Hi, we need a low-profile coreless digital servo for steering 1/10 cars. Racers keep telling us a full-height servo won't go under the new body shells, and people building small robot joints want the same thing. Figure on 1,500 a year. The case can be 29 mm tall at most, not counting the horn, with no more than 18 mm of it below the mounting plate. Keep it under 65 g.

At 7.4 V it has to give 1.18 N m at stall, 667 degrees a second running free, and 0.29 N m as its working torque. That's a 1.8 kg pull on a link 16 mm from the axis. It needs 180 degrees of travel and less than 0.5 degrees of play at the horn. It must live with IP42 splash and dust, -10 to 50 °C, and any supply from 4.8 to 8.4 V. It drops into a 41 x 20.5 mm opening and hangs on four screws at 48.5 x 10 mm, with the usual rubber mounts that want 4.5 mm holes. The output axis sits 11.3 mm from the middle of that pattern, toward the end where the lead comes out. Customers swap horns, so the shaft needs the standard 25-tooth, 5.9 mm spline with an M3 screw. The lead ends in the usual three-pin 2.54 mm plug and takes normal servo pulses, 900 to 2,100 microseconds.

I'd like to build it for about €80, with no more than €10,000 spent on tooling. We're a small precision machine shop and two people do the assembly by hand. Our finest gear hob is module 0.3, and we can't grind or hone holes under 3 mm in-house.

**Design reasoning**

**What the brief turns into**

Heights are from the bottom of the case; x runs from its middle toward the lead.

- Free speed: 667°/s is 111 rpm.
- Stall: 1.18 N m on a link at 16 mm is 74 N of side pull on the shaft.
- The opening leaves a case about 20 mm wide and 40.6 mm long. That, more than height, limits motor and gears.

**1. Stand the motor up, under the gears**

The motor is 17 mm across and 11 mm long, which leaves 1.5 mm on each side of a 20 mm case. It runs free at 28,000 rpm and stalls at 8 mN m. Laid on its side it would need 17 mm of height instead of 11. With the gears still above it, the case would grow from 25.7 to 31.7 mm, over the limit, and the train would need a right-angle stage.

**2. Four spur stages**

The output wheel can have 38 teeth of module 0.4. Its tip radius is 7.86 mm and the room round it 8.05 mm; a 39th tooth would touch. With a 12-tooth pinion that gives 3.17:1.

Three stages would leave 8.8:1 for each of the other two. At module 0.3, nine teeth would drive about 80, a wheel 24 mm across in a 20 mm case. So there are four stages: 9:46, 11:43, 11:43 and 12:38, together 247:1.

**3. Fold the train onto two pins**

With an axis for every gear, the centre distances add up to 34.5 mm and put the motor at x = -23, outside the case. Instead the first and third gears turn separately on a centre pin at x = 1.3, and the second on an end pin at x = -6.8, almost above the motor. A hood over the motor pinion carries the end pin. The second wheel is a cup over that hood, so the two share height.

**4. Torque, axis by axis**

I assume 88% efficiency a stage. The three gears' torques are those at 1.18 N m on the output.

| Axis | Stall torque | Free speed |
|---|---|---|
| Motor | 8 mN m | 27,500 rpm |
| First gear | 0.036 N m | 5,380 rpm |
| Second gear | 0.12 N m | 1,375 rpm |
| Third gear | 0.42 N m | 352 rpm |
| Output | 8 mN m x 247 x 0.88⁴ = 1.19 N m | 111 rpm |

The working 0.29 N m takes 2 mN m from the motor, a quarter of its stall.

**5. Steel where the teeth are loaded**

The last mesh carries 1.18 N m / 7.6 mm = 155 N, or 175 N reckoned from the pinion before losses. On a 3.2 mm face, 155 N gives about 155 / (3.2 x 0.4 x 0.3) = 400 MPa of tooth bending, too much for brass. The output gear, all three compound pinions and the second and third wheels are case-hardened 16MnCr5. The first wheel sees 5 N and stays brass; the motor pinion is phosphor bronze. The centre pin is hardened 100Cr6, 1.99 mm thick, and sees about 480 MPa as a plain beam at stall.

**6. Put the lower bearing inside the output gear**

Both bearings are 6 x 10 x 2.5 mm. The lower one sits on a boss of the middle case, in a recess under the gear, so it adds almost no height. The upper one sits in the top case, 6.8 mm higher. With the link in the outer hole, the stall pull and tooth force load each to about 220 N in its worst direction, which is about its static rating. That stays open: the same stall in the 7 mm hole gives up to 440 N, so both bearings need a higher static rating.

**7. Read the angle at the output**

A 270° potentiometer lies under the deck and its shaft passes up through the boss. An acetal coupler, squeezed 0.02 mm on both blade and gear, removes play from the reading. A hardened pin in the gear runs in a track in the top case and stops travel at ±100°, before the potentiometer runs out.

**8. Mill the case**

The case is three pieces of 6061-T6. Die casting would need three dies, which I expect to break the tooling budget at 1,500 a year. Milling also cuts the upper joint and the output, centre and end seats in one set-up per case, which the gear centres need. The middle case holds the motor and takes its heat. The ears are on the top case, 16 mm above the bottom, with slots open to their tips.

**9. Electronics and lead**

One board lies under the potentiometer, cut away round the motor. The potentiometer's legs solder straight into it, and two wires reach the motor. No wire crosses a moving joint. The controller cuts the duty above 7.4 V to hold 3.2 A. After 0.5 s of stall it drops to a quarter: 0.8 A and about 1.5 W. Three 1.3 mm cores leave through a rubber grommet. An O-ring seals the shaft. Both case joints are stepped, except that the lower one has no lip for 8 mm on each side of the motor, nor at the grommet.

**Making**

- Cases: milled in two set-ups each, then anodised.
- Gears: turned and hobbed, the steel ones hardened. Pinion stubs and the third wheel's bore are ground. The three compound pinions' bores are honed outside once their wheels are on, since pressing closes them by about 0.005 mm. The second wheel's 2.7 mm bore goes there too, before pressing.
- Output spline: broached, being finer than our hobs.
- Pins: turned, hardened, ground centreless. Bushes: turned brass, opened with a sizing pin after pressing.
- Horn: moulded PA6-GF30. Grommet: moulded NBR. These are the only two moulds.
- Coupler: milled, because a mould does not hold its two press fits.
- Insulator: film cut on a steel-rule die.
- Control board: etched and reflowed.
- Bought: motor, potentiometer, bearings, O-ring, shims, stop pin, screws, lead with plug.

**Assembly and service**

1. Press the deck bush into the middle case. Slide the first gear in from the side under the hood, then press in the centre pin and the end pin.
2. Put in motor and potentiometer from below and screw them down from above. Bed the board in silicone and solder from below.
3. Add the second gear between its shims, and the centre shim.
4. Set the potentiometer to mid travel and lower the output gear onto it, with stop pin, coupler and lower bearing already fitted. The third gear follows, because its wheel overlaps the output wheel.
5. Add upper bearing, O-ring and grease, then the top case with its bush pressed in.
6. Close the bottom cover over the grommet and tighten four M2 x 14 screws from below. Push on the horn.

Those four screws release both covers, but the horn must come off before the top case can lift. The motor's own screws lie under the second wheel, so changing it means lifting the gears out.

**Check against the brief**

- Stall torque 1.18 N m: to be tested. The sum gives 1.19, and the motor's torque is high for its size, so a sample must confirm it.
- Speed 667°/s: to be tested. It needs 98% of the motor's free speed, leaving about 0.14 mN m for friction. If torque or speed falls short, the motor must be stronger: the ratio only trades them.
- Working torque 0.29 N m: to be tested for heat at 50 °C.
- Travel 180°: met, with 10° before the stop at each end.
- Play under 0.5°: to be tested. Teeth alone give 0.2°; I estimate 0.4° with play on the pins. Axes at the edge of their 0.022 mm zones add 0.12° at the last mesh, which breaks the limit: narrow the zones or match gears to cases.
- Height 29 mm: met, 25.7. Below the plate 18 mm: met, 16.
- Opening: met by the case, with 0.2 mm at each end and 0.25 mm a side. The grommet's soft nose stands out 3.5 mm and must be worked through; to be tested.
- Mounting holes, axis position, spline and plug: met, with 4.5 mm holes at 48.5 x 10 mm, the axis 11.3 mm from their middle, 25 teeth on 5.9 mm with an M3 hole, and three poles at 2.54 mm.
- Mass 65 g: estimated 55.5 g, to be weighed.
- IP42, temperature, supply range and command pulses: to be tested. The lower joint needs sealant where it has no lip.
- €80 and €10,000: not costed; quotes are needed before release. Milled cases and only two moulds spare tooling, but the milling weighs on the €80.
- Weak spots: bearings at their static rating at stall, and up to twice that with the link in the 7 mm hole; last two meshes at an estimated 1,700 to 1,900 MPa flank pressure at stall, and the second pinion at 75 N / (1.6 x 0.3 x 0.3) = 520 MPa of bending, both to be checked against the steel's limits and the faces widened if over; cover wall down to 0.5 mm where the bottom chamfer passes the motor, so the chamfer must shrink.

design.py (build123d, millimetres) builds the pieces and their assembly, and ends with product, the parts list, where each made piece names the folder of its shop programs. Its other words: bodies: what moves as one, the first standing still; joins: how the copies of a body hold; joints: a tree, each at 0 in the pose drawn; couples: gears, screws, belts and cables; cables: drawn only; order: each copy with the way it comes from, and how far; show: about six seconds of the product at work; stands: false if it is held, hung or bolted down; mounted: what a wall, door or bench holds; yearly: how many are made in a year; spec: the ratings, loads, sizes and flows of such a product; drives: what moves each axis; tools: tool points with their payload; tolerances: datums, sizes and fits that matter, by piece. Part 1 of 2:

FILE: design.py
"""Low-profile coreless digital servo: milled aluminium case, four spur stages, four-arm horn."""

import math
from typing import NamedTuple

from build123d import *


class Teeth(NamedTuple):
    module: float
    count: int
    shift: float
    backlash: float = 0.008
    topped: float = 0  # taken off the tips, to keep a land on them

    @property
    def tip_d(self):
        return self.module * (self.count + 2 + 2 * self.shift) - 2 * self.topped

    @property
    def root_d(self):
        return self.module * (self.count - 2.5 + 2 * self.shift)


def centres(pinion, wheel):
    return pinion.module * (pinion.count + wheel.count) / 2


# Case outside. The three case parts share one origin: the middle of the bottom face.
LENGTH, WIDTH, HEIGHT = 40.6, 20, 25
END_R, CORNER_R = 36, 1.5
LOW_SEAM, HIGH_SEAM, SHOULDER_Z = 4.5, 11.5, 22
EAR_Z, EAR_T, EAR_SPAN, EAR_R = 16, 2.5, 53, 2
MOUNT_X, MOUNT_Y, MOUNT_D, MOUNT_SLOT = 48.5, 10, 4.5, 3.3  # standard-size servo mount, for rubber grommets
FLAT_FRONT, FLAT_REAR, FLAT_R, FLAT_CHAMFER = -11.6, 12.8, 1.2, 0.7
BULGE_X, BULGE_R, BULGE_BLEND = -8.4, 6.5, 3
COLLAR_R, COLLAR_BLEND = 7, 2.2
TURRET_D, TURRET_Z = 11.8, 25.7
EDGE, FOOT_R = 0.2, 0.5
BOTTOM_CHAMFER = 1.4
RELIEF_R, RELIEF_Z = 1.9, 1.7
SCREW_X, SCREW_Y, SCREW_D, SCREW_HOLE = 34.6, 15.8, 2, 2.2
SCREW_HEAD_D, SCREW_HEAD_H, SCREW_HEAD_R = 3.5, 1.7, 0.4
SCREW_L, SCREW_DEPTH = 14, 5
OUTPUT_X = 11.3

# Gear train, 247 to 1
MOTOR_PINION, FIRST_WHEEL = Teeth(0.3, 9, 0.5, 0.03, 0.05), Teeth(0.3, 46, -0.5, 0.03)  # 0.3 is the finest hob
FIRST_PINION, SECOND_WHEEL = Teeth(0.3, 11, 0.45, 0.02, 0.03), Teeth(0.3, 43, -0.45, 0.02)
SECOND_PINION, THIRD_WHEEL = Teeth(0.3, 11, 0.4, topped=0.02), Teeth(0.3, 43, -0.4)
THIRD_PINION, OUTPUT_WHEEL = Teeth(0.4, 12, 0.35), Teeth(0.4, 38, -0.35)
SPLINE_TEETH, SPLINE_D, SPLINE_ROOT_D, SPLINE_LAND = 25, 5.9, 5.3, 0.12  # 25T servo spline, straight flanks
CENTRE_X = OUTPUT_X - centres(THIRD_PINION, OUTPUT_WHEEL)
END_X = CENTRE_X - centres(SECOND_PINION, THIRD_WHEEL)
MOTOR_X = CENTRE_X - centres(MOTOR_PINION, FIRST_WHEEL)
PRESSURE_ANGLE = 20

# Fits, on the diameter unless they say a side
RING_PRESS, PRESS, FIRM_PRESS = 0.005, 0.01, 0.015  # the bearings' turning rings; pins and the fast gears; bushes and the third gear
PIN_PLAY, BOSS_PLAY, PLAY = 0.01, 0.005, 0.03  # gears and lid on the pins; the lower bearing on its boss; bought units
SPIGOT_PLAY, LIP_PLAY, CORNER_EASE = 0.02, 0.05, 0.2  # a side; the cut corners stand clear, so only sides and ends locate
FLOAT, NICK, MOUTH, LEAD_IN, LEAD_ANGLE = 0.05, 0.1, 0.15, 0.3, 30
FUNNEL = LEAD_IN * math.tan(math.radians(LEAD_ANGLE))
AXIS_ZONE, MOTOR_ZONE, FLANK_BAND, DEPTH_BAND = 0.022, 0.05, 0.012, 0.02

# Case inside
ROOM_X, ROOM_Y, ROOM_CORNER, ROOM_R = 19.35, 8.9, 5.55, 3.4
FLOOR, LIP_T, LIP_H, LEDGE_Z = 0.7, 0.8, 0.8, 6.5
MOTOR_ROOM_D, MOTOR_ROOM_Z, LIP_GAP = 17.4, 0.8, 8
DECK_UNDER, DECK_Z, CEILING_Z, ROOF_Z = 12, 13.8, 20.2, 22.1
BAY_X, BAY_R = 2.35, 2.2
HOOD_D, HOOD_Z, WINDOW_H, WINDOW_GAP = 6.8, 17.7, 1.4, 0.2
WINDOW_L = FIRST_WHEEL.tip_d + 2 * WINDOW_GAP
NOSE_D, NOSE_H, PINION_ROOM_Z = 4.4, 1, 15.3
BOSS_SHOULDER_D, BOSS_BORE = 6.8, 3.2
WHEEL_ROOM_D, PINION_ROOM_D = 14, 5
BEARING_RELIEF_D, BEARING_RELIEF = 9, 0.1
SEAL_BORE, SEAL_CORD, SEAL_Z, SEAL_GROOVE_D, SEAL_GROOVE_W, SHAFT_HOLE = 5, 0.6, 25.3, 5.1, 0.75, 6.1
STOP_RADIUS, STOP_ANGLE, STOP_SLOT, STOP_SLOT_Z = 5.8, 99, 1.7, 21.7
UNIT_SCREW_Y, UNIT_SCREW_D, UNIT_SCREW_L, UNIT_SCREW_HOLE = 11, 1.6, 3, 1.8
UNIT_HEAD_D, UNIT_HEAD_H, UNIT_SEAT_D, UNIT_SEAT_Z = 3.2, 1.3, 3.5, 13

# Pins, bushes, shims and bearings
CENTRE_PIN_D, END_PIN_D, END_PIN_Z, END_PIN_TOP = 2, 1.5, 15.9, 24.2
CENTRE_SEAT_D, END_SEAT_D = CENTRE_PIN_D - PIN_PLAY - PRESS, END_PIN_D - PIN_PLAY - PRESS
DECK_BUSH_D, DECK_BUSH_L, LID_BUSH_D, LID_BUSH_L, BUSH_PROUD = 3, 1.5, 3.5, 2, 0.1
DECK_BUSH_Z, LID_BUSH_Z = DECK_Z + BUSH_PROUD - DECK_BUSH_L, ROOF_Z - BUSH_PROUD
CENTRE_PIN_L = LID_BUSH_Z + LID_BUSH_L - DECK_BUSH_Z - EDGE
END_PIN_L = END_PIN_TOP - END_PIN_Z - EDGE
SHIM_T, SHIM_PLAY, CENTRE_SHIM_D, END_SHIM_D = 0.1, 0.05, 3, 2.8
STOP_PIN_D, STOP_PIN_L, STOP_PIN_PROUD, STOP_PIN_HOLE = 1.5, 3.5, 1.6, 1.55
BEARING_BORE, BEARING_D, BEARING_W, RING_T = 6, 10, 2.5, 0.6  # MR106: the turning rings sit k5 and K5, the standing ones slide
LOWER_Z, UPPER_Z, END_FLOAT = 15.2, 22, 0.1
SEAT_Z, BOSS_D = UPPER_Z + BEARING_W + END_FLOAT, BEARING_BORE - BOSS_PLAY
JOURNAL_D, RECESS_D = BEARING_BORE + RING_PRESS, BEARING_D - RING_PRESS

# Gear blanks, each from its underside; 0.15 of end float on each pin
MOTOR_PINION_Z, MOTOR_PINION_W = 13.6, 1.5
FIRST_Z, FIRST_STUB_D, FIRST_STUB_L, FIRST_PINION_W, FIRST_WHEEL_W = DECK_Z + BUSH_PROUD + FLOAT, 2.8, 1, 1.5, 0.9
SECOND_Z, SECOND_STUB_D, SECOND_STUB_L, SECOND_PINION_W = HOOD_Z + SHIM_T + FLOAT, 2.7, 2, 2.05
CUP_Z, SECOND_WHEEL_W, CUP_D, CUP_BORE, CUP_DEPTH = 15.2, 1.1, 9.4, 7.4, 2.8
CUP_H = SECOND_Z + SECOND_STUB_L - CUP_Z
FIRST_TOP, SECOND_TOP = FIRST_Z + FIRST_STUB_L + FIRST_PINION_W, SECOND_Z + SECOND_STUB_L + SECOND_PINION_W
THIRD_Z = FIRST_TOP + SHIM_T + FLOAT
THIRD_STUB_D, THIRD_STUB_L, THIRD_PINION_W, THIRD_WHEEL_W = 4, 1.75, 3.6, 1.6
OUTPUT_Z, HUB_D, HUB_L, OUTPUT_WHEEL_W = 15.3, 11.6, 1.4, 3.2
RECESS_DEPTH, RECESS_RELIEF = LOWER_Z + BEARING_W - OUTPUT_Z, 0.2
KEY_W, KEY_L, KEY_DEPTH = 3, 5.2, 4.3
COUPLER_T, COUPLER_SLOT_L, COUPLER_SLOT_R, COUPLER_PRESS = 1.6, 3.8, 0.55, 0.02
SHOULDER_D, SHOULDER_TOP, SHOULDER_T, SHOULDER_TAPER, ROOT_R = 6.5, UPPER_Z - OUTPUT_Z, 0.6, 0.6, 0.5
JOURNAL_TOP, NECK_D, SPLINE_L, OUTPUT_L = 11.5, 5.2, 3.9, 16.6
HORN_SCREW_D, HORN_SCREW_DEPTH = 3, 5.5

# Horn, from the end of the shaft
HORN_ANGLE = 15 * 360 / SPLINE_TEETH
ARM_L, ARM_T, ARM_W, ARM_KNEE, ARM_TIP_W, ARM_TIP_R, ARM_BLEND = 18, 2.5, 7.6, 8, 3.2, 1.4, 2
ARM_TOP, ARM_EDGE, DRAFT = 1.8, 0.3, 1
HORN_HOLE_D, HORN_HOLE_FIRST, HORN_HOLE_PITCH, HORN_HOLES = 1.4, 7, 3, 4
HORN_HUB_D, SOCKET_DEPTH, SOCKET_PRESS = 8.6, 3.5, 0.01
RING_BORE, RING_PROUD, GROOVE_D, GROOVE_DEPTH, HORN_BORE = 6, 0.5, 9, 0.6, 3.1  # the ring takes an M3 head, ISO 7045 or ISO 7380
RING_D = RING_BORE + 2 * 0.8  # the thinnest wall that fills

# Motor, potentiometer, board and lead
MOTOR_D, MOTOR_L, MOTOR_CAP, MOTOR_SHAFT_D, MOTOR_FLAT = 17, 11, 1.6, 1.2, 5.2
TAB_Y, TAB_L, TAB_W, TAB_T, TAB_Z = 4, 1.2, 1, 0.3, 1.9
POT_D, POT_L, POT_FLANGE_L, POT_FLANGE_W, POT_FLANGE_T, POT_SHAFT_D, POT_BLADE = 10.4, 3.8, 14.4, 3.4, 2.4, 3, 1.5
LEG_PITCH, LEG_W, LEG_Z, LEG_PROUD = 1.5, 0.4, 9.2, 0.8
BOARD_T, BOARD_GAP, BOARD_NOTCH_R, BOARD_FRONT = 1, 0.2, 8.8, -0.5
BOARD_Z = LEDGE_Z - BOARD_T
LEAD_PAD_X, LEAD_PAD_PITCH, MOTOR_PAD_X, MOTOR_PAD_Y, POT_PAD_X = 13.6, 2.1, 3.4, 4.4, 3.3
LEAD_HOLE, MOTOR_WIRE_HOLE, POT_LEG_HOLE = 0.9, 0.7, 0.7
FILM_T, FILM_GAP = 0.1, 0.3
LEAD_D, LEAD_Z, MOTOR_WIRE_D = 1.3, 3, 0.9
GROMMET_W, GROMMET_H, GROMMET_FLANGE_W, GROMMET_FLANGE_T, GROMMET_NOSE = 5.8, 3, 7.4, 0.9, 3.5
GROMMET_SQUEEZE, LEAD_GRIP = 0.5, 0.2
GROMMET_X, GROMMET_GROOVE = ROOM_X - LIP_T, LENGTH / 2 - ROOM_X + LIP_T
PLUG_L, PLUG_W, PLUG_T, PLUG_PITCH = 14, 7.9, 2.6, 2.54  # JR three-pole servo plug
PLUG_X, PLUG_Y = 15, 22.5
HANK_FRONTS, HANK_REAR, HANK_Y, HANK_Z, HANK_R, HANK_PITCH = (-9.5, -5.5), 34, 12.3, 0.7, 4.4, 4.1

ON_TOP = (Align.CENTER, Align.CENTER, Align.MIN)
BELOW = (Align.CENTER, Align.CENTER, Align.MAX)
UP, DOWN = [0, 0, 1], [0, 0, -1]


def level(z):
    return Plane.XY.offset(z)


def polar(radius, degrees):
    return radius * math.cos(math.radians(degrees)), radius * math.sin(math.radians(degrees))


def mouth(part, z):
    """Edges of the openings in the flat face at that height."""
    return [edge for face in part.faces().filter_by(Plane.XY) if abs(face.center().Z - z) < 1e-6 for wire in face.inner_wires() for edge in wire.edges()]


def funnel(d):
    """Cuts the lead-in of a bore that runs up from here."""
    Cone(d / 2 + FUNNEL, d / 2, LEAD_IN, align=ON_TOP, mode=Mode.SUBTRACT)


def toothed(teeth):
    """Involute outline with one tooth on +x."""
    angle = math.radians(PRESSURE_ANGLE)
    base, tip, root = teeth.module * teeth.count / 2 * math.cos(angle), teeth.tip_d / 2, teeth.root_d / 2
    thickness = math.pi / 2 + 2 * teeth.shift * math.tan(angle) - teeth.backlash / teeth.module

    def half_tooth(radius):
        roll = math.acos(min(base / radius, 1))
        return math.degrees(thickness / teeth.count + math.tan(angle) - angle - math.tan(roll) + roll)

    radii, pitch = [root + (tip - root) * k / 5 for k in range(6)], 360 / teeth.count
    with BuildSketch(mode=Mode.PRIVATE) as outline:
        with BuildLine():
            for at in (k * pitch for k in range(teeth.count)):
                rising = Spline(*[polar(r, at - half_tooth(r)) for r in radii])
                falling = Spline(*[polar(r, at + half_tooth(r)) for r in reversed(radii)])
                ThreePointArc(rising @ 1, polar(tip, at), falling @ 0)
                ThreePointArc(falling @ 1, polar(root, at + pitch / 2), polar(root, at + pitch - half_tooth(root)))
        make_face()
    return outline.sketch


def serration(tight=0.0):
    """Corners of the spline's outline, with one tooth on +x."""
    pitch, land = 360 / SPLINE_TEETH, math.degrees(SPLINE_LAND / SPLINE_D)
    tooth = [(SPLINE_D, -land), (SPLINE_D, land), (SPLINE_ROOT_D, pitch / 2 - land), (SPLINE_ROOT_D, pitch / 2 + land)]
    return [polar((d - tight) / 2, k * pitch + at) for k in range(SPLINE_TEETH) for d, at in tooth]


def case_plan():
    with BuildSketch(mode=Mode.PRIVATE) as plan:
        Rectangle(LENGTH + 1, WIDTH)
        for end in (1, -1):
            with Locations((end * (LENGTH / 2 - END_R), 0)):
                Circle(END_R, mode=Mode.INTERSECT)
        fillet([v for v in plan.vertices() if abs(v.Y) > 1], CORNER_R)
    return plan.sketch


def ear_plan(slotted=True):
    with BuildSketch(mode=Mode.PRIVATE) as plan:
        RectangleRounded(EAR_SPAN, WIDTH, EAR_R)
        if slotted:
            with GridLocations(MOUNT_X, MOUNT_Y, 2, 2):
                Circle(MOUNT_D / 2, mode=Mode.SUBTRACT)
            with GridLocations(EAR_SPAN, MOUNT_Y, 2, 2):
                Rectangle(EAR_SPAN - MOUNT_X, MOUNT_SLOT, mode=Mode.SUBTRACT)
    return plan.sketch


def flat_plan():
    """The raised flat over the gears."""
    with BuildSketch(mode=Mode.PRIVATE) as plan:
        with Locations(((FLAT_FRONT + FLAT_REAR) / 2, 0)):
            Rectangle(FLAT_REAR - FLAT_FRONT, WIDTH)
        with Locations((BULGE_X, 0)):
            Circle(BULGE_R)
        with Locations((OUTPUT_X, 0)):
            Circle(COLLAR_R)
        fillet([v for v in plan.vertices() if 1 < abs(v.Y) < COLLAR_R and v.X < 0], BULGE_BLEND)
        fillet([v for v in plan.vertices() if 1 < abs(v.Y) < COLLAR_R and v.X > 0], COLLAR_BLEND)
        fillet([v for v in plan.vertices() if abs(v.Y) > WIDTH / 2 - FLAT_R], FLAT_R)
    return plan.sketch


def room_corners(inset, front=None, ease=0.0):
    """The octagon between the four case screws: spigots, pockets, board and film follow it."""
    x, y, cut = ROOM_X - inset, ROOM_Y - inset, ROOM_CORNER - inset * (2 - math.sqrt(2)) + ease
    rear = [(x - cut, -y), (x, cut - y), (x, y - cut), (x - cut, y)]
    return rear + ([(-a, -b) for a, b in rear] if front is None else [(front, y), (front, -y)])


def room_plan(inset=0.0, radius=None, front=None, ease=0.0):
    with BuildSketch(mode=Mode.PRIVATE) as plan:
        Polygon(*room_corners(inset, front, ease), align=None)
        fillet(plan.vertices(), radius or ROOM_R - inset)
    return plan.sketch


def foot(plan, z):
    """The blend at the foot of a step; it runs out in the case's sides."""
    with BuildPart(mode=Mode.PRIVATE) as blend:
        with BuildSketch(level(z)):
            add(plan)
            offset(amount=FOOT_R + NICK)
        extrude(amount=-EDGE)
        with BuildSketch(level(z)):
            add(plan)
        extrude(amount=2 * FOOT_R)
        fillet(mouth(blend.part, z), FOOT_R)
        Box(EAR_SPAN, WIDTH, HEIGHT, align=ON_TOP, mode=Mode.INTERSECT)
    return blend.part


def make_top_case():
    with BuildPart() as ears:
        with BuildSketch(level(EAR_Z)):
            add(ear_plan())
        extrude(amount=EAR_T)
        chamfer(ears.edges().group_by(Axis.Z)[-1], EDGE)
    with BuildPart() as flat:
        with BuildSketch(level(EAR_Z + EAR_T)):
            add(flat_plan())
        extrude(amount=HEIGHT - EAR_Z - EAR_T)
        chamfer(flat.edges().group_by(Axis.Z)[-1], EDGE)
        with BuildSketch(Plane.YZ):
            with Locations((WIDTH / 2, HEIGHT), (-WIDTH / 2, HEIGHT)):
                RegularPolygon(FLAT_CHAMFER, 4)
        extrude(amount=LENGTH, both=True, mode=Mode.SUBTRACT)
    with BuildPart() as case:
        with BuildSketch(level(HIGH_SEAM)):
            add(case_plan())
        extrude(amount=SHOULDER_Z - HIGH_SEAM)
        chamfer(case.edges().group_by(Axis.Z)[-1], EDGE)
        add(ears.part)
        add(flat.part)
        add(foot(case_plan(), EAR_Z + EAR_T))
        add(foot(flat_plan(), SHOULDER_Z))
        with Locations((OUTPUT_X, 0, HEIGHT)):
            Cylinder(TURRET_D / 2, TURRET_Z - HEIGHT, align=ON_TOP)
        chamfer(case.edges().group_by(Axis.Z)[-1], EDGE)

        # Gear room, whose mouth takes the middle case's spigot
        with BuildSketch(level(HIGH_SEAM)):
            add(room_plan())
        extrude(amount=CEILING_Z - HIGH_SEAM, mode=Mode.SUBTRACT)
        chamfer(mouth(case.part, HIGH_SEAM), EDGE)
        with BuildSketch(level(CEILING_Z)):
            with Locations((CENTRE_X, 0)):
                Circle(WHEEL_ROOM_D / 2)
            with Locations((END_X, 0)):
                Circle(PINION_ROOM_D / 2)
        extrude(amount=ROOF_Z - CEILING_Z, mode=Mode.SUBTRACT)

        # The stop pin's track
        with BuildSketch(level(CEILING_Z)):
            with BuildLine():
                track = CenterArc((OUTPUT_X, 0), STOP_RADIUS, -STOP_ANGLE, 2 * STOP_ANGLE)
            SlotArc(track, STOP_SLOT)
        extrude(amount=STOP_SLOT_Z - CEILING_Z, mode=Mode.SUBTRACT)

        # Seats of bearing, O-ring, bush and end pin, each with its lead-in; tapped corners
        with Locations((OUTPUT_X, 0, CEILING_Z)):
            for d, top in ((BEARING_D + 2 * FUNNEL, ROOF_Z), (BEARING_D, SEAT_Z), (BEARING_RELIEF_D, SEAT_Z + BEARING_RELIEF), (SHAFT_HOLE, TURRET_Z)):
                Cylinder(d / 2, top - CEILING_Z, align=ON_TOP, mode=Mode.SUBTRACT)
        with Locations((OUTPUT_X, 0, ROOF_Z)):
            funnel(BEARING_D)
        with Locations((OUTPUT_X, 0, SEAT_Z + BEARING_RELIEF)):
            funnel(SHAFT_HOLE)
        for x, d, top in ((CENTRE_X, LID_BUSH_D, LID_BUSH_Z + LID_BUSH_L), (END_X, END_PIN_D, END_PIN_TOP)):
            with Locations((x, 0, ROOF_Z)):
                Cylinder(d / 2, top - ROOF_Z, align=ON_TOP, mode=Mode.SUBTRACT)
                funnel(d)
        with Locations((0, 0, HIGH_SEAM)), GridLocations(SCREW_X, SCREW_Y, 2, 2):
            Cylinder(SCREW_D / 2, SCREW_DEPTH, align=ON_TOP, mode=Mode.SUBTRACT)
    return case.part


def make_middle_case():
    with BuildPart() as case:
        with BuildSketch(level(LOW_SEAM)):
            add(case_plan())
        extrude(amount=HIGH_SEAM - LOW_SEAM)

        # Spigot and gear deck, with the lower bearing's boss and the hood that carries the end pin
        with BuildSketch(level(HIGH_SEAM)):
            add(room_plan(SPIGOT_PLAY, ease=CORNER_EASE))
        extrude(amount=DECK_Z - HIGH_SEAM)
        chamfer(case.edges().group_by(Axis.Z)[-1], LEAD_IN)
        with Locations((OUTPUT_X, 0, DECK_Z)):
            Cylinder(BOSS_SHOULDER_D / 2, LOWER_Z - DECK_Z, align=ON_TOP)
            Cylinder(BOSS_D / 2, LOWER_Z + BEARING_W - DECK_Z, align=ON_TOP)
        chamfer(case.edges().group_by(Axis.Z)[-1], LEAD_IN)
        with Locations((END_X, 0, DECK_Z)):
            Cylinder(HOOD_D / 2, HOOD_Z - DECK_Z, align=ON_TOP)
        with Locations((CENTRE_X, 0, DECK_Z)):
            Box(WINDOW_L, WIDTH, WINDOW_H, align=ON_TOP, mode=Mode.SUBTRACT)

        # From below: rebate for lip and board, motor bore, potentiometer bay
        with BuildSketch(level(LOW_SEAM)):
            add(room_plan())
        extrude(amount=LEDGE_Z - LOW_SEAM, mode=Mode.SUBTRACT)
        chamfer(mouth(case.part, LOW_SEAM), EDGE)
        with BuildSketch(level(LEDGE_Z)):
            add(room_plan(LIP_T, BAY_R, BAY_X))
            with Locations((MOTOR_X, 0)):
                Circle(MOTOR_D / 2)
        extrude(amount=DECK_UNDER - LEDGE_Z, mode=Mode.SUBTRACT)
        with Locations((MOTOR_X, 0, LEDGE_Z)):
            Cone(MOTOR_D / 2 + EDGE, MOTOR_D / 2, EDGE, align=ON_TOP, mode=Mode.SUBTRACT)
        with Locations((MOTOR_X, 0, DECK_UNDER)):
            Cylinder(NOSE_D / 2, PINION_ROOM_Z - DECK_UNDER, align=ON_TOP, mode=Mode.SUBTRACT)
        with Locations((OUTPUT_X, 0, DECK_UNDER)):
            Cylinder(NOSE_D / 2, NOSE_H + EDGE, align=ON_TOP, mode=Mode.SUBTRACT)
            Hole(BOSS_BORE / 2)

        # Holes for screws, bush and end pin
        with Locations((MOTOR_X, 0, DECK_Z), (OUTPUT_X, 0, DECK_Z)), GridLocations(0, UNIT_SCREW_Y, 1, 2):
            CounterBoreHole(UNIT_SCREW_HOLE / 2, UNIT_SEAT_D / 2, DECK_Z - UNIT_SEAT_Z, DECK_Z - DECK_UNDER)
        for x, d, top, floor in ((CENTRE_X, DECK_BUSH_D, DECK_Z, DECK_BUSH_Z), (END_X, END_SEAT_D, HOOD_Z, END_PIN_Z)):
            with Locations(Location((x, 0, top), (180, 0, 0))):
                Cylinder(d / 2, top - floor, align=ON_TOP, mode=Mode.SUBTRACT)
                funnel(d)
        with GridLocations(SCREW_X, SCREW_Y, 2, 2):
            Hole(SCREW_HOLE / 2)
    return case.part


def make_bottom_cover():
    with BuildPart() as cover:
        with BuildSketch():
            add(case_plan())
        extrude(amount=LOW_SEAM)
        chamfer(cover.edges().group_by(Axis.Z)[0], BOTTOM_CHAMFER)
        with BuildSketch():
            with GridLocations(SCREW_X - 2 * RELIEF_R + WIDTH, SCREW_Y - 2 * RELIEF_R + WIDTH, 2, 2):
                RectangleRounded(WIDTH, WIDTH, RELIEF_R)
        extrude(amount=RELIEF_Z, mode=Mode.SUBTRACT)

        # Lip, tray, room for the motor and the grommet's notch
        with BuildSketch(level(LOW_SEAM)):
            add(room_plan(LIP_PLAY, ease=CORNER_EASE))
        extrude(amount=LIP_H)
        chamfer(cover.edges().group_by(Axis.Z)[-1], LEAD_IN)
        with BuildSketch(level(FLOOR)):
            add(room_plan(LIP_T))
        extrude(amount=HEIGHT, mode=Mode.SUBTRACT)
        with Locations((MOTOR_X, 0, MOTOR_ROOM_Z)):
            Cylinder(MOTOR_ROOM_D / 2, HEIGHT, align=ON_TOP, mode=Mode.SUBTRACT)
        with Locations((MOTOR_X, 0, LOW_SEAM)):
            Box(LIP_GAP, WIDTH, LIP_H, align=ON_TOP, mode=Mode.SUBTRACT)
        with Locations((ROOM_X, 0, LOW_SEAM - GROMMET_H)):
            Box(GROMMET_W, GROMMET_W, HEIGHT, align=ON_TOP, mode=Mode.SUBTRACT)
        with GridLocations(SCREW_X, SCREW_Y, 2, 2):
            Hole(SCREW_HOLE / 2)
    return cover.part


def make_horn():
    with BuildPart() as horn:
        with BuildSketch(level(ARM_TOP - ARM_T)) as arms:
            with PolarLocations(0, 4):
                side = [(0, ARM_W / 2), (ARM_KNEE, ARM_W / 2), (ARM_L, ARM_TIP_W / 2)]
                Polygon(*[(x, -y) for x, y in side], *reversed(side), align=None)
            for near, far, radius in ((ARM_L, 2 * ARM_L, ARM_TIP_R), (ARM_KNEE, ARM_KNEE + 2, ARM_KNEE), (0, ARM_W, ARM_BLEND)):
                fillet([v for v in arms.vertices() if near < math.hypot(v.X, v.Y) < far], radius)
        extrude(amount=ARM_T, taper=DRAFT)
        fillet(horn.edges().group_by(Axis.Z)[-1], ARM_EDGE)
        with BuildSketch(level(ARM_TOP - ARM_T)):
            Circle(HORN_HUB_D / 2)
        extrude(amount=ARM_TOP - ARM_T + SOCKET_DEPTH, dir=(0, 0, -1), taper=DRAFT)
        fillet(mouth(horn.part, ARM_TOP - ARM_T), ARM_EDGE)

        # Seat for the horn screw, inside a raised ring
        with Locations((0, 0, ARM_TOP - GROOVE_DEPTH)):
            Cone(GROOVE_D / 2 - GROOVE_DEPTH / 2, GROOVE_D / 2, GROOVE_DEPTH, align=ON_TOP, mode=Mode.SUBTRACT)
            Cylinder(RING_D / 2, GROOVE_DEPTH + RING_PROUD, align=ON_TOP)
            Cylinder(RING_BORE / 2, GROOVE_DEPTH + RING_PROUD, align=ON_TOP, mode=Mode.SUBTRACT)
        Hole(HORN_BORE / 2)
        for k in range(HORN_HOLES):
            with PolarLocations(HORN_HOLE_FIRST + k * HORN_HOLE_PITCH, 4):
                Hole(HORN_HOLE_D / 2)

        # 25T socket, a push fit on the flanks
        with BuildSketch():
            Polygon(*serration(SOCKET_PRESS), align=None)
        extrude(amount=-SOCKET_DEPTH, mode=Mode.SUBTRACT)
        with Locations((0, 0, -SOCKET_DEPTH)):
            Cone(SPLINE_D / 2 + EDGE, SPLINE_D / 2 - 2 * EDGE, 3 * EDGE, align=ON_TOP, mode=Mode.SUBTRACT)
    return horn.part


def make_output_gear():
    """Wheel, shaft and spline in one piece"""
    with BuildPart() as gear:
        Cylinder(HUB_D / 2, HUB_L, align=ON_TOP)
        with BuildSketch(level(HUB_L)):
            add(toothed(OUTPUT_WHEEL))
        extrude(amount=OUTPUT_WHEEL_W)
        Cylinder(JOURNAL_D / 2, JOURNAL_TOP, align=ON_TOP)
        fillet(mouth(gear.part, HUB_L + OUTPUT_WHEEL_W), ROOT_R)
        with Locations((0, 0, SHOULDER_TOP - SHOULDER_T)):
            Cylinder(SHOULDER_D / 2, SHOULDER_T, align=ON_TOP)
            Cone(JOURNAL_D / 2, SHOULDER_D / 2, SHOULDER_TAPER, align=BELOW)
        chamfer(gear.edges().group_by(Axis.Z)[-1], LEAD_IN)
        with BuildSketch(Plane.XZ):
            with Locations((SEAL_GROOVE_D / 2, SEAL_Z - OUTPUT_Z)):
                Rectangle(JOURNAL_D, SEAL_GROOVE_W, align=(Align.MIN, Align.CENTER))
        revolve(axis=Axis.Z, mode=Mode.SUBTRACT)
        with Locations((0, 0, JOURNAL_TOP)):
            Cylinder(NECK_D / 2, OUTPUT_L - JOURNAL_TOP, align=ON_TOP)
        with BuildSketch(level(OUTPUT_L)):
            Polygon(*serration(), align=None)
        extrude(amount=-SPLINE_L)
        with BuildSketch(Plane.XZ):
            with Locations((SPLINE_D / 2 + EDGE, OUTPUT_L)):
                RegularPolygon(LEAD_IN + EDGE, 4)
        revolve(axis=Axis.Z, mode=Mode.SUBTRACT)
        with Locations((0, 0, OUTPUT_L)):
            Hole(HORN_SCREW_D / 2, HORN_SCREW_DEPTH)

        # Lower bearing's seat, the coupler's pocket and the stop pin's hole
        Cylinder(RECESS_D / 2, RECESS_DEPTH, align=ON_TOP, mode=Mode.SUBTRACT)
        funnel(RECESS_D)
        Cylinder(BEARING_RELIEF_D / 2, RECESS_DEPTH + RECESS_RELIEF, align=ON_TOP, mode=Mode.SUBTRACT)
        with BuildSketch():
            SlotOverall(KEY_L, KEY_W)
        extrude(amount=KEY_DEPTH, mode=Mode.SUBTRACT)
        chamfer(mouth(gear.part, RECESS_DEPTH + RECESS_RELIEF), LEAD_IN)
        with Locations((STOP_RADIUS, 0, HUB_L + OUTPUT_WHEEL_W)):
            Hole(STOP_PIN_HOLE / 2, STOP_PIN_L - STOP_PIN_PROUD)
    return gear.part


def make_sensor_coupler():
    """Squeezed between the gear's pocket and the potentiometer's blade, so that the angle is read without play"""
    with BuildPart() as coupler:
        with BuildSketch():
            SlotOverall(KEY_L + COUPLER_PRESS, KEY_W + COUPLER_PRESS)
            RectangleRounded(COUPLER_SLOT_L, POT_BLADE - COUPLER_PRESS, COUPLER_SLOT_R, mode=Mode.SUBTRACT)
        extrude(amount=-COUPLER_T)
        chamfer(mouth(coupler.part, -COUPLER_T), LEAD_IN)
    return coupler.part


def pinion(teeth, width, bore, stub_d, stub_l, stub_on_top=False):
    """A pinion with the stub that is pressed into its wheel"""
    with BuildPart() as gear:
        Cylinder(stub_d / 2, width + stub_l, align=ON_TOP)
        end = gear.faces().sort_by(Axis.Z)[-1 if stub_on_top else 0]
        chamfer(end.edges(), NICK, LEAD_IN, reference=end)
        with BuildSketch(level(0 if stub_on_top else stub_l)):
            add(toothed(teeth))
        extrude(amount=width)
        Hole(bore / 2)
    return gear.part


def wheel(teeth, width, bore, entered_from_top=False):
    """A plain spur gear, its bore chamfered where the shaft enters"""
    with BuildPart() as gear:
        with BuildSketch():
            add(toothed(teeth))
        extrude(amount=width)
        Hole(bore / 2)
        chamfer(mouth(gear.part, width if entered_from_top else 0), MOUTH)
    return gear.part


def make_motor_pinion():
    return wheel(MOTOR_PINION, MOTOR_PINION_W, MOTOR_SHAFT_D - PRESS)


def make_first_wheel():
    return wheel(FIRST_WHEEL, FIRST_WHEEL_W, FIRST_STUB_D, entered_from_top=True)


def make_first_pinion():
    return pinion(FIRST_PINION, FIRST_PINION_W, CENTRE_PIN_D, FIRST_STUB_D + PRESS, FIRST_STUB_L)


def make_second_wheel():
    """A cup that reaches down over the hood"""
    with BuildPart() as gear:
        with BuildSketch():
            add(toothed(SECOND_WHEEL))
        extrude(amount=SECOND_WHEEL_W)
        Cylinder(CUP_D / 2, CUP_H, align=ON_TOP)
        chamfer(gear.edges().group_by(Axis.Z)[-1], LEAD_IN)
        Cylinder(CUP_BORE / 2, CUP_DEPTH, align=ON_TOP, mode=Mode.SUBTRACT)
        Hole(SECOND_STUB_D / 2)
        chamfer(mouth(gear.part, CUP_H), MOUTH)
    return gear.part


def make_second_pinion():
    return pinion(SECOND_PINION, SECOND_PINION_W, END_PIN_D, SECOND_STUB_D + PRESS, SECOND_STUB_L)


def make_third_wheel():
    return wheel(THIRD_WHEEL, THIRD_WHEEL_W, THIRD_STUB_D)


def make_third_pinion():
    return pinion(THIRD_PINION, THIRD_PINION_W, CENTRE_PIN_D, THIRD_STUB_D + FIRM_PRESS, THIRD_STUB_L, stub_on_top=True)


def gear_pin(d, length):
    """Ground under the gears' bores by the running play. Pressed into the middle case, it also dowels the top case"""
    with BuildPart() as pin:
        Cylinder((d - PIN_PLAY) / 2, length, align=ON_TOP)
        chamfer(pin.edges().filter_by(GeomType.CIRCLE), LEAD_IN)
    return pin.part


def make_centre_pin():
    return gear_pin(CENTRE_PIN_D, CENTRE_PIN_L)


def make_end_pin():
    return gear_pin(END_PIN_D, END_PIN_L)


def bush(d, length, bore, lead_in):
    """Seat of the centre pin and thrust face of its gears; it fits either way up"""
    with BuildPart() as sleeve:
        Cylinder((d + FIRM_PRESS) / 2, length, align=ON_TOP)
        chamfer(sleeve.edges().filter_by(GeomType.CIRCLE), NICK)
        Hole(bore / 2)
        chamfer(mouth(sleeve.part, 0) + mouth(sleeve.part, length), lead_in)
    return sleeve.part


def make_deck_bush():
    return bush(DECK_BUSH_D, DECK_BUSH_L, CENTRE_SEAT_D, NICK)


def make_pin_bush():
    return bush(LID_BUSH_D, LID_BUSH_L, CENTRE_PIN_D, LEAD_IN)


def shim(pin_d, outside):
    """Thrust face of a gear, captive on its pin"""
    with BuildPart() as washer:
        Cylinder(outside / 2, SHIM_T, align=ON_TOP)
        Hole((pin_d + SHIM_PLAY) / 2)
    return washer.part


def make_centre_shim():
    return shim(CENTRE_PIN_D, CENTRE_SHIM_D)


def make_end_shim():
    return shim(END_PIN_D, END_SHIM_D)


def make_grommet():
    """From the inner face of the wall; drawn free, before the case squeezes it round the lead"""
    with BuildPart() as grommet:
        with BuildSketch():
            with Locations((GROMMET_GROOVE, 0)):
                Rectangle(2 * GROMMET_GROOVE, GROMMET_W + LEAD_GRIP)
            with Locations((-GROMMET_FLANGE_T / 2, 0), (GROMMET_GROOVE + GROMMET_FLANGE_T / 2, 0)):
                Rectangle(GROMMET_FLANGE_T, GROMMET_FLANGE_W)
            with Locations((GROMMET_GROOVE + GROMMET_NOSE / 2, 0)):
                RectangleRounded(GROMMET_NOSE, GROMMET_W, 0.5)
        extrude(amount=(GROMMET_H + GROMMET_SQUEEZE) / 2, both=True)
        with BuildSketch(Plane.YZ):
            SlotOverall(3 * LEAD_D, LEAD_D - LEAD_GRIP)
        extrude(amount=LENGTH, both=True, mode=Mode.SUBTRACT)
    return grommet.part


def make_insulator():
    """Self-adhesive film on the cover's floor"""
    with BuildPart() as film:
        with BuildSketch():
            add(room_plan(LIP_T + FILM_GAP))
        extrude(amount=FILM_T)
    return film.part


def board_plan():
    with BuildSketch(mode=Mode.PRIVATE) as plan:
        add(room_plan(BOARD_GAP, front=BOARD_FRONT - ROOM_R))
        with Locations((BOARD_FRONT, 0)):
            Rectangle(LENGTH, WIDTH, align=(Align.MAX, Align.CENTER), mode=Mode.SUBTRACT)
        with Locations((MOTOR_X, 0)):
            Circle(BOARD_NOTCH_R, mode=Mode.SUBTRACT)
    return plan.sketch


def make_control_board():
    """Cut away round the motor, with holes for the lead, the motor's wires and the potentiometer's legs"""
    with BuildPart() as board:
        with BuildSketch():
            add(board_plan())
        extrude(amount=BOARD_T)
        for x, pitch, count, d in ((LEAD_PAD_X, LEAD_PAD_PITCH, 3, LEAD_HOLE), (MOTOR_PAD_X, 2 * MOTOR_PAD_Y, 2, MOTOR_WIRE_HOLE), (POT_PAD_X, LEG_PITCH, 3, POT_LEG_HOLE)):
            with Locations((x, 0)), GridLocations(0, pitch, 1, count):
                Hole(d / 2)
    return board.part


def make_motor_can():
    """From its front face: can, bearing nose, and rear cap with two solder tabs"""
    with BuildPart() as can:
        Cylinder((MOTOR_D - PLAY) / 2, MOTOR_L, align=BELOW)
        chamfer(can.edges().filter_by(GeomType.CIRCLE), LEAD_IN)
        Cylinder(NOSE_D / 2 - 0.1, NOSE_H, align=ON_TOP)
        with Locations((MOTOR_FLAT, 0, -MOTOR_L)):
            Box(MOTOR_D, MOTOR_D, MOTOR_CAP, align=(Align.MIN, Align.CENTER, Align.MIN), mode=Mode.SUBTRACT)
        with Locations((MOTOR_FLAT + TAB_L / 2, 0, TAB_Z - DECK_UNDER)), GridLocations(0, 2 * TAB_Y, 1, 2):
            Box(TAB_L, TAB_W, TAB_T)
        with Locations((0, 0, NOSE_H)):
            Hole((MOTOR_SHAFT_D + PLAY) / 2, MOTOR_L)
        with GridLocations(0, UNIT_SCREW_Y, 1, 2):
            Hole(UNIT_SCREW_D / 2, UNIT_SCREW_L)
    return can.part


def make_motor_rotor():
    with BuildPart() as shaft:
        with Locations((0, 0, NOSE_H - MOTOR_L + FLOAT)):
            Cylinder(MOTOR_SHAFT_D / 2, MOTOR_PINION_Z + MOTOR_PINION_W - DECK_UNDER + MOTOR_L - NOSE_H - FLOAT, align=ON_TOP)
        chamfer(shaft.edges().group_by(Axis.Z)[-1], NICK)
    return shaft.part


def make_potentiometer_body():
    """From its front face: body, tapped flange, pilot, and three pointed legs that reach down through the board"""
    with BuildPart() as body:
        Cylinder(POT_D / 2, POT_L, align=BELOW)
        with BuildSketch():
            SlotOverall(POT_FLANGE_L, POT_FLANGE_W, rotation=90)
        extrude(amount=-POT_FLANGE_T)
        Cylinder((NOSE_D - PLAY) / 2, NOSE_H, align=ON_TOP)
        with Locations((POT_PAD_X - OUTPUT_X, 0, LEG_Z - DECK_UNDER)), GridLocations(0, LEG_PITCH, 1, 3):
            Box(OUTPUT_X - POT_PAD_X, LEG_W, LEG_W, align=(Align.MIN, Align.CENTER, Align.MAX))
            Cylinder(LEG_W / 2, LEG_Z - BOARD_Z + LEG_PROUD, align=BELOW)
        chamfer(body.edges().group_by(Axis.Z)[0], MOUTH)
        with Locations((0, 0, NOSE_H)):
            Hole((POT_SHAFT_D + PLAY) / 2, POT_L)
        with GridLocations(0, UNIT_SCREW_Y, 1, 2):
            Hole(UNIT_SCREW_D / 2, POT_FLANGE_T)
    return body.part


def make_potentiometer_shaft():
    top, key = OUTPUT_Z + KEY_DEPTH - EDGE - DECK_UNDER, KEY_DEPTH - RECESS_DEPTH
    with BuildPart() as shaft:
        with Locations((0, 0, top)):
            Cylinder(POT_SHAFT_D / 2, top + POT_L - NOSE_H - FLOAT, align=BELOW)
            with GridLocations(0, POT_BLADE + POT_SHAFT_D, 1, 2):
                Box(POT_SHAFT_D, POT_SHAFT_D, key, align=BELOW, mode=Mode.SUBTRACT)
        chamfer(shaft.edges().group_by(Axis.Z)[-1], LEAD_IN)
    return shaft.part


def ring(bore, outside):
    """One ring of a ball bearing"""
    with BuildPart() as race:
        Cylinder(outside / 2, BEARING_W, align=ON_TOP)
        Hole(bore / 2)
        chamfer(race.edges().filter_by(GeomType.CIRCLE), NICK)
    return race.part


def make_upper_bearing_inner_ring():
    return ring(BEARING_BORE, BEARING_BORE + 2 * RING_T)


def make_upper_bearing_outer_ring():
    return ring(BEARING_BORE + 2 * RING_T + 2 * FLOAT, BEARING_D)


def make_lower_bearing_inner_ring():
    return make_upper_bearing_inner_ring()


def make_lower_bearing_outer_ring():
    return make_upper_bearing_outer_ring()


def make_shaft_o_ring():
    """Drawn free; it is squeezed between the shaft's groove and the turret's bore"""
    with BuildPart() as seal:
        Torus((SEAL_BORE + SEAL_CORD) / 2, SEAL_CORD / 2)
    return seal.part


def make_stop_pin():
    """Dowel pin, from its free end"""
    with BuildPart() as pin:
        Cylinder(STOP_PIN_D / 2, STOP_PIN_L, align=BELOW)
        chamfer(pin.edges().filter_by(GeomType.CIRCLE), 0.15)
    return pin.part


def pan_screw(d, length, head_d, head_h, head_r):
    with BuildPart() as screw:
        Cylinder(head_d / 2, head_h, align=ON_TOP)
        fillet(screw.edges().group_by(Axis.Z)[-1], head_r)
        Cylinder(d / 2, length, align=BELOW)
        chamfer(screw.edges().group_by(Axis.Z)[0], EDGE)
        for plane in (Plane.XZ, Plane.YZ):
            with BuildSketch(plane):
                Polygon((-d / 2, head_h), (-d / 6, head_h / 4), (d / 6, head_h / 4), (d / 2, head_h), align=None)
            extrude(amount=d / 8, both=True, mode=Mode.SUBTRACT)
    return screw.part


def make_case_screw():
    return pan_screw(SCREW_D, SCREW_L, SCREW_HEAD_D, SCREW_HEAD_H, SCREW_HEAD_R)


def make_deck_screw():
    return pan_screw(UNIT_SCREW_D, UNIT_SCREW_L, UNIT_HEAD_D, UNIT_HEAD_H, UNIT_HEAD_H / 2)


def make_plug():
    """From the face where the lead enters"""
    with BuildPart() as plug:
        Box(PLUG_L, PLUG_W, PLUG_T, align=(Align.MAX, Align.CENTER, Align.MIN))
        chamfer(plug.edges().filter_by(Axis.X).group_by(Axis.Z)[-1], 0.6)  # the key
        with Locations((-PLUG_L, 0, PLUG_T / 2)), GridLocations(0, PLUG_PITCH, 1, 3):
            Box(PLUG_L, 0.9, 0.9, mode=Mode.SUBTRACT)
        with Locations((-PLUG_L / 2, 0, PLUG_T)), GridLocations(0, PLUG_PITCH, 1, 3):
            Box(3, 1.2, 0.6, mode=Mode.SUBTRACT)
    return plug.part


def lead_wire(side):
    """One core of the lead: from its pad through the grommet, then in a hank of two turns to the plug"""
    low, middle, high = HANK_Z, HANK_Z + HANK_R, HANK_Z + 2 * HANK_R
    way = [((GROMMET_X - GROMMET_FLANGE_T, 0, LEAD_Z), (1, 0, 0)), ((GROMMET_X + GROMMET_GROOVE + GROMMET_NOSE, 0, LEAD_Z), (1, 0, 0)),
           ((34, 2.4, 8), (1, 0.2, 0.5)), ((39, 3.3, high), (1, 0.2, 0)), ((43.3, 6, middle), (0, 0.5, -1)), ((39, 9.5, low), (-1, 0.4, 0))]
    for y, front in zip((HANK_Y, HANK_Y + HANK_PITCH), HANK_FRONTS):
        way += [((PLUG_X, y, low), (-1, 0, 0)), ((front, y, low), (-1, 0, 0)), ((front - HANK_R, y, middle), UP), ((front, y, high), (1, 0, 0)),
                ((HANK_REAR, y + HANK_PITCH, high), (1, 0, 0)), ((HANK_REAR + HANK_R, y + HANK_PITCH, middle), DOWN), ((HANK_REAR, y + HANK_PITCH, low), (-1, 0, 0))]
    return [["frame", [LEAD_PAD_X, side * LEAD_PAD_PITCH, BOARD_Z], [1, 0, -1.6]],
            *[["frame", [x, y + side * LEAD_D, z], list(heading)] for (x, y, z), heading in way],
            ["frame", [PLUG_X, PLUG_Y + side * PLUG_PITCH, PLUG_T / 2], [-1, 0, 0]]]

if __name__ == "__main__":
    end_shim, case_screw, deck_screw = make_end_shim(), make_case_screw(), make_deck_screw()
    assembly = Compound(children=[
        Location((0, 0, 0)) * make_middle_case(),  # Middle case-1
        Location((0, 0, 0)) * make_top_case(),  # Top case-1
        Location((0, 0, 0)) * make_bottom_cover(),  # Bottom cover-1
        *[Location((x * SCREW_X / 2, y * SCREW_Y / 2, RELIEF_Z), (180, 0, 0)) * case_screw for x in (-1, 1) for y in (-1, 1)],  # Case screw
        Location((OUTPUT_X, 0, OUTPUT_Z + OUTPUT_L), (0, 0, HORN_ANGLE)) * make_horn(),  # Horn-1
        Location((OUTPUT_X, 0, OUTPUT_Z)) * make_output_gear(),  # Output gear-1
        Location((OUTPUT_X + STOP_RADIUS, 0, OUTPUT_Z + HUB_L + OUTPUT_WHEEL_W + STOP_PIN_PROUD)) * make_stop_pin(),  # Stop pin-1
        Location((OUTPUT_X, 0, OUTPUT_Z + KEY_DEPTH)) * make_sensor_coupler(),  # Sensor coupler-1
        Location((OUTPUT_X, 0, UPPER_Z)) * make_upper_bearing_inner_ring(),  # Upper bearing inner ring-1
        Location((OUTPUT_X, 0, UPPER_Z)) * make_upper_bearing_outer_ring(),  # Upper bearing outer ring-1
        Location((OUTPUT_X, 0, LOWER_Z)) * make_lower_bearing_inner_ring(),  # Lower bearing inner ring-1
        Location((OUTPUT_X, 0, LOWER_Z)) * make_lower_bearing_outer_ring(),  # Lower bearing outer ring-1
        Location((OUTPUT_X, 0, SEAL_Z)) * make_shaft_o_ring(),  # Shaft O-ring-1
        Location((CENTRE_X, 0, THIRD_Z), (0, 0, 180 / THIRD_PINION.count)) * make_third_pinion(),  # Third pinion-1
        Location((CENTRE_X, 0, THIRD_Z + THIRD_PINION_W)) * make_third_wheel(),  # Third wheel-1
        Location((END_X, 0, SECOND_Z)) * make_second_pinion(),  # Second pinion-1
        Location((END_X, 0, CUP_Z)) * make_second_wheel(),  # Second wheel-1
        Location((CENTRE_X, 0, FIRST_Z)) * make_first_pinion(),  # First pinion-1
        Location((CENTRE_X, 0, FIRST_Z + FIRST_STUB_L - FIRST_WHEEL_W), (0, 0, 180 / FIRST_WHEEL.count)) * make_first_wheel(),  # First wheel-1
        Location((MOTOR_X, 0, MOTOR_PINION_Z)) * make_motor_pinion(),  # Motor pinion-1
        Location((CENTRE_X, 0, DECK_BUSH_Z)) * make_centre_pin(),  # Centre pin-1
        Location((END_X, 0, END_PIN_Z)) * make_end_pin(),  # End pin-1
        Location((CENTRE_X, 0, DECK_BUSH_Z)) * make_deck_bush(),  # Deck bush-1
        Location((CENTRE_X, 0, LID_BUSH_Z)) * make_pin_bush(),  # Pin bush-1
        Location((CENTRE_X, 0, FIRST_TOP + FLOAT / 2)) * make_centre_shim(),  # Centre shim-1
        *[Location((END_X, 0, z)) * end_shim for z in (HOOD_Z, SECOND_TOP + FLOAT)],  # End shim
        Location((MOTOR_X, 0, DECK_UNDER)) * make_motor_can(),  # Motor can-1
        Location((MOTOR_X, 0, DECK_UNDER)) * make_motor_rotor(),  # Motor rotor-1
        Location((OUTPUT_X, 0, DECK_UNDER)) * make_potentiometer_body(),  # Potentiometer body-1
        Location((OUTPUT_X, 0, DECK_UNDER)) * make_potentiometer_shaft(),  # Potentiometer shaft-1
        *[Location((x, y * UNIT_SCREW_Y / 2, UNIT_SEAT_Z)) * deck_screw for x in (MOTOR_X, OUTPUT_X) for y in (-1, 1)],  # Deck screw
        Location((0, 0, BOARD_Z)) * make_control_board(),  # Control board-1
        Location((0, 0, FLOOR)) * make_insulator(),  # Insulator-1
        Location((GROMMET_X, 0, LEAD_Z)) * make_grommet(),  # Grommet-1
        Location((PLUG_X, PLUG_Y, 0)) * make_plug(),  # Plug-1
    ])

ALUMINIUM, GEAR_STEEL, PIN_STEEL, BRASS = "aluminium 6061-T6", "case-hardening steel 16MnCr5", "bearing steel 100Cr6", "brass C360"
BRONZE, NYLON, ACETAL, RUBBER = "phosphor bronze", "PA6-GF30", "acetal (POM)", "rubber NBR"
GREEN, COPPER = "#3d665f anodised aluminium", "#dfb599 anodised aluminium"
MOTOR = "coreless motor 17 x 11, shaft 1.2, 7.4 V, 28000 rpm, stall 8 mN m at 3.2 A"
POTENTIOMETER = "servo potentiometer 5k linear, 270 deg, flatted shaft 3, solder legs"
BEARING = "ball bearing MR106, 6 x 10 x 2.5"
UNIT_THREADS = [{"male": False, "d": UNIT_SCREW_D, "pitch": 0.35, "from": [0, y * UNIT_SCREW_Y / 2, 0], "to": [0, y * UNIT_SCREW_Y / 2, -POT_FLANGE_T]} for y in (-1, 1)]
HORN_TIP = polar(HORN_HOLE_FIRST + (HORN_HOLES - 1) * HORN_HOLE_PITCH, HORN_ANGLE)
SPIGOT_Z, REBATE_Z = HIGH_SEAM + 1, LOW_SEAM + 1


def register(inset):
    """Datums of the upper joint: its face, then a side and an end of spigot or mouth."""
    return [[0, (ROOM_Y + WIDTH / 2) / 2, HIGH_SEAM], [0, ROOM_Y - inset, SPIGOT_Z], [ROOM_X - inset, 0, SPIGOT_Z]]


def flanks(inset, z, band):
    x, y = ROOM_X - inset, ROOM_Y - inset
    return [{"at": [*at, z], "place": band} for at in ((x, 0), (-x, 0), (0, y), (0, -y))]


def fit(d, z, size):
    return {"at": [0, d / 2, z], "size": size}


def seat(x, d, z, size, zone=AXIS_ZONE):
    return {"at": [x, d / 2, z], "size": size, "position": zone}


def depth(x, z):
    return {"at": [x, 0, z], "place": DEPTH_BAND}


def ends(bore, length, size, outside):
    """A sleeve on a pin: its bore, its seat, and its length, which sets the end float."""
    land = (bore / 2 + outside["at"][1]) / 2
    return {"datums": [[land, 0, 0]], "features": [fit(bore, length / 2, size), outside, depth(land, length)]}


product = {
    "name": "Low-profile coreless digital servo",
    "yearly": 1500,
    "pieces": {
        "Top case": {"folder": "top_case", "material": ALUMINIUM, "finish": GREEN},
        "Middle case": {"folder": "middle_case", "material": ALUMINIUM, "finish": COPPER},
        "Bottom cover": {"folder": "bottom_cover", "material": ALUMINIUM, "finish": GREEN},
        "Horn": {"folder": "horn", "material": NYLON, "finish": "#25292d plastic"},
        "Output gear": {"folder": "output_gear", "material": GEAR_STEEL, "finish": "steel"},
        "Third pinion": {"folder": "third_pinion", "material": GEAR_STEEL, "finish": "steel"},
        "Third wheel": {"folder": "third_wheel", "material": GEAR_STEEL, "finish": "steel"},
        "Second pinion": {"folder": "second_pinion", "material": GEAR_STEEL, "finish": "steel"},
        "Second wheel": {"folder": "second_wheel", "material": GEAR_STEEL, "finish": "steel"},
        "First pinion": {"folder": "first_pinion", "material": GEAR_STEEL, "finish": "steel"},
        "First wheel": {"folder": "first_wheel", "material": BRASS, "finish": "brass"},
        "Motor pinion": {"folder": "motor_pinion", "material": BRONZE, "finish": "bronze"},
        "Centre pin": {"folder": "centre_pin", "material": PIN_STEEL, "finish": "steel"},
        "End pin": {"folder": "end_pin", "material": PIN_STEEL, "finish": "steel"},
        "Deck bush": {"folder": "deck_bush", "material": BRASS, "finish": "brass"},
        "Pin bush": {"folder": "pin_bush", "material": BRASS, "finish": "brass"},
        "Sensor coupler": {"folder": "sensor_coupler", "material": ACETAL, "finish": "white plastic"},
        "Grommet": {"folder": "grommet", "material": RUBBER, "finish": "black rubber"},
        "Insulator": {"folder": "insulator", "material": "PET", "finish": "white plastic"},
        "Control board": {"folder": "control_board", "material": "FR4", "finish": "green"},
        "Motor can": {"bought": MOTOR, "material": "steel, nickel plated", "finish": "nickel", "grams": 14, "threads": UNIT_THREADS},
        "Motor rotor": {"bought": MOTOR, "material": "stainless steel", "finish": "steel", "grams": 0.12},  # its shaft alone: the winding is weighed with the can
        "Potentiometer body": {"bought": POTENTIOMETER, "material": "PBT and brass", "finish": "black plastic", "grams": 1, "threads": UNIT_THREADS},
        "Potentiometer shaft": {"bought": POTENTIOMETER, "material": "brass", "finish": "brass", "grams": 0.5},
        "Upper bearing inner ring": {"bought": BEARING, "material": "bearing steel", "finish": "steel", "grams": 0.2},
        "Upper bearing outer ring": {"bought": BEARING, "material": "bearing steel", "finish": "steel", "grams": 0.4},
        "Lower bearing inner ring": {"bought": BEARING, "material": "bearing steel", "finish": "steel", "grams": 0.2},
        "Lower bearing outer ring": {"bought": BEARING, "material": "bearing steel", "finish": "steel", "grams": 0.4},
        "Centre shim": {"bought": "shim washer 2 x 3 x 0.1, phosphor bronze", "material": BRONZE, "finish": "bronze", "grams": 0.003},
        "End shim": {"bought": "shim washer 1.5 x 2.8 x 0.1, phosphor bronze", "material": BRONZE, "finish": "bronze", "grams": 0.004},
        "Shaft O-ring": {"bought": "ORING 5x0.6", "material": RUBBER, "finish": "black rubber"},
        "Stop pin": {"bought": "hardened dowel pin 1.5 m6 x 3.5, steel", "material": "hardened steel", "finish": "steel", "grams": 0.05},
        "Case screw": {"bought": "cheese head screw M2 x 14, cross recess, with thread lock", "material": "steel, nickel plated", "finish": "nickel", "grams": 0.4,
                       "threads": [{"male": True, "d": SCREW_D, "pitch": 0.4, "from": [0, 0, 0], "to": [0, 0, -SCREW_L]}]},
        "Deck screw": {"bought": "ISO7045 M1.6x3"},  # set with thread lock
        "Plug": {"bought": "JR servo plug, 3 crimped sockets at 2.54", "material": "PA66", "finish": "black plastic", "grams": 0.5},
    },
    "bodies": {
        "frame": ["Middle case-1"],
        "output": ["Output gear-1", "Horn-1", "Stop pin-1", "Sensor coupler-1", "Shaft O-ring-1", "Upper bearing inner ring-1", "Lower bearing outer ring-1", "Potentiometer shaft-1"],
        "third gear": ["Third pinion-1", "Third wheel-1"],
        "second gear": ["Second pinion-1", "Second wheel-1"],
        "first gear": ["First pinion-1", "First wheel-1"],
        "rotor": ["Motor rotor-1", "Motor pinion-1"],
    },
    "joins": [
        ["Deck bush-1", "Middle case-1", "press"],  # pressing closes the bore of each bush, and a sizing pin opens it again
        ["Pin bush-1", "Top case-1", "press"],
        ["Centre pin-1", "Deck bush-1", "press"],
        ["End pin-1", "Middle case-1", "press"],
        ["Motor pinion-1", "Motor rotor-1", "press"],
        ["First pinion-1", "First wheel-1", "press"],  # each pinion's bore closes by about 0.005, and is honed to size once its wheel is on
        ["Second pinion-1", "Second wheel-1", "press"],
        ["Third pinion-1", "Third wheel-1", "press"],
        ["Stop pin-1", "Output gear-1", "glue"],  # retaining compound; its track keeps it in as well
        ["Sensor coupler-1", "Output gear-1", "press"],
        ["Potentiometer shaft-1", "Sensor coupler-1", "press"],
        ["Upper bearing inner ring-1", "Output gear-1", "press"],  # both bearings: a light press, which leaves them their clearance
        ["Lower bearing outer ring-1", "Output gear-1", "press"],
        ["Horn-1", "Output gear-1", "press"],  # pushed on by hand; the spline takes the torque, and the user adds the M3 screw from the box
        ["Control board-1", "Middle case-1", "glue"],  # bedded in silicone
        ["Potentiometer body-1", "Control board-1", "solder"],
        ["Insulator-1", "Bottom cover-1", "glue"],
    ],
    "joints": [
        {"name": "output", "type": "hinge", "on": "frame", "moves": "output", "at": [OUTPUT_X, 0, UPPER_Z], "axis": UP, "range": [-90, 90]},  # the stop pin ends it 10 degrees further on
        {"name": "third gear", "type": "hinge", "on": "frame", "moves": "third gear", "at": [CENTRE_X, 0, THIRD_Z + THIRD_PINION_W], "axis": UP},
        {"name": "second gear", "type": "hinge", "on": "frame", "moves": "second gear", "at": [END_X, 0, SECOND_Z + SECOND_STUB_L], "axis": UP},
        {"name": "first gear", "type": "hinge", "on": "frame", "moves": "first gear", "at": [CENTRE_X, 0, FIRST_Z + FIRST_STUB_L], "axis": UP},
        {"name": "rotor", "type": "hinge", "on": "frame", "moves": "rotor", "at": [MOTOR_X, 0, DECK_UNDER], "axis": UP},
    ],
    "couples": [
        {"follows": "third gear", "drive": "output", "ratio": -OUTPUT_WHEEL.count / THIRD_PINION.count, "between": ["Third pinion-1", "Output gear-1"]},
        {"follows": "second gear", "drive": "third gear", "ratio": -THIRD_WHEEL.count / SECOND_PINION.count, "between": ["Second pinion-1", "Third wheel-1"]},
        {"follows": "first gear", "drive": "second gear", "ratio": -SECOND_WHEEL.count / FIRST_PINION.count, "between": ["First pinion-1", "Second wheel-1"]},
        {"follows": "rotor", "drive": "first gear", "ratio": -FIRST_WHEEL.count / MOTOR_PINION.count, "between": ["Motor pinion-1", "First wheel-1"]},
    ],
    "drives": [{"joint": "output", "by": ["Motor can-1", "Motor rotor-1"], "rated": 0.29, "peak": 1.18, "speed": 667, "brake": False}],
    "tools": [{"on": "Horn-1", "at": [OUTPUT_X + HORN_TIP[0], HORN_TIP[1], OUTPUT_Z + OUTPUT_L + ARM_TOP], "payload_kg": 1.8}],  # the rated 3 kg cm: a pull on a link, not a weight
    # Supply rail: 4.8 to 8.4 V from the host, 3.2 A at stall, by the lead's red and brown cores to J1. The host stops the servo by cutting it.
    # Logic rail: 3.3 V, 10 mA, from regulator U2, for controller U1 and the potentiometer.
    # Command: 900 to 2100 us pulses by the orange core to J1 and U1's timer input.
    # Motor: H-bridge Q11, Q12, Q21, Q22 (over 10 A each), by two 26 AWG wires from pads M1. The bridge also brakes it; there is no other brake.
    # Potentiometer: 3.3 V, wiper and ground by its own three legs in pads RV1; the wiper is filtered into U1's converter.
    # Stall: U1 reads the supply through R4 and R5 and shortens the duty above 7.4 V, so that the motor takes 3.2 A at most. When the wiper
    # stands still for 0.5 s under drive, it drops to a quarter (0.8 A, 1.5 W, the rated torque) until the output moves again.
    "cables": [
        *[{"d": LEAD_D, "finish": f"{colour} plastic", "through": lead_wire(side)} for side, colour in ((1, "#ff8a3c"), (0, "#d22832"), (-1, "#6b3a34"))],
        *[{"d": MOTOR_WIRE_D, "finish": f"{colour} plastic", "through": [
            ["frame", [MOTOR_X + MOTOR_FLAT + TAB_L, side * TAB_Y, TAB_Z], [1, 0, 0]], ["frame", [MOTOR_PAD_X, side * MOTOR_PAD_Y, BOARD_Z], UP]]}
          for side, colour in ((1, "red"), (-1, "black"))],
    ],
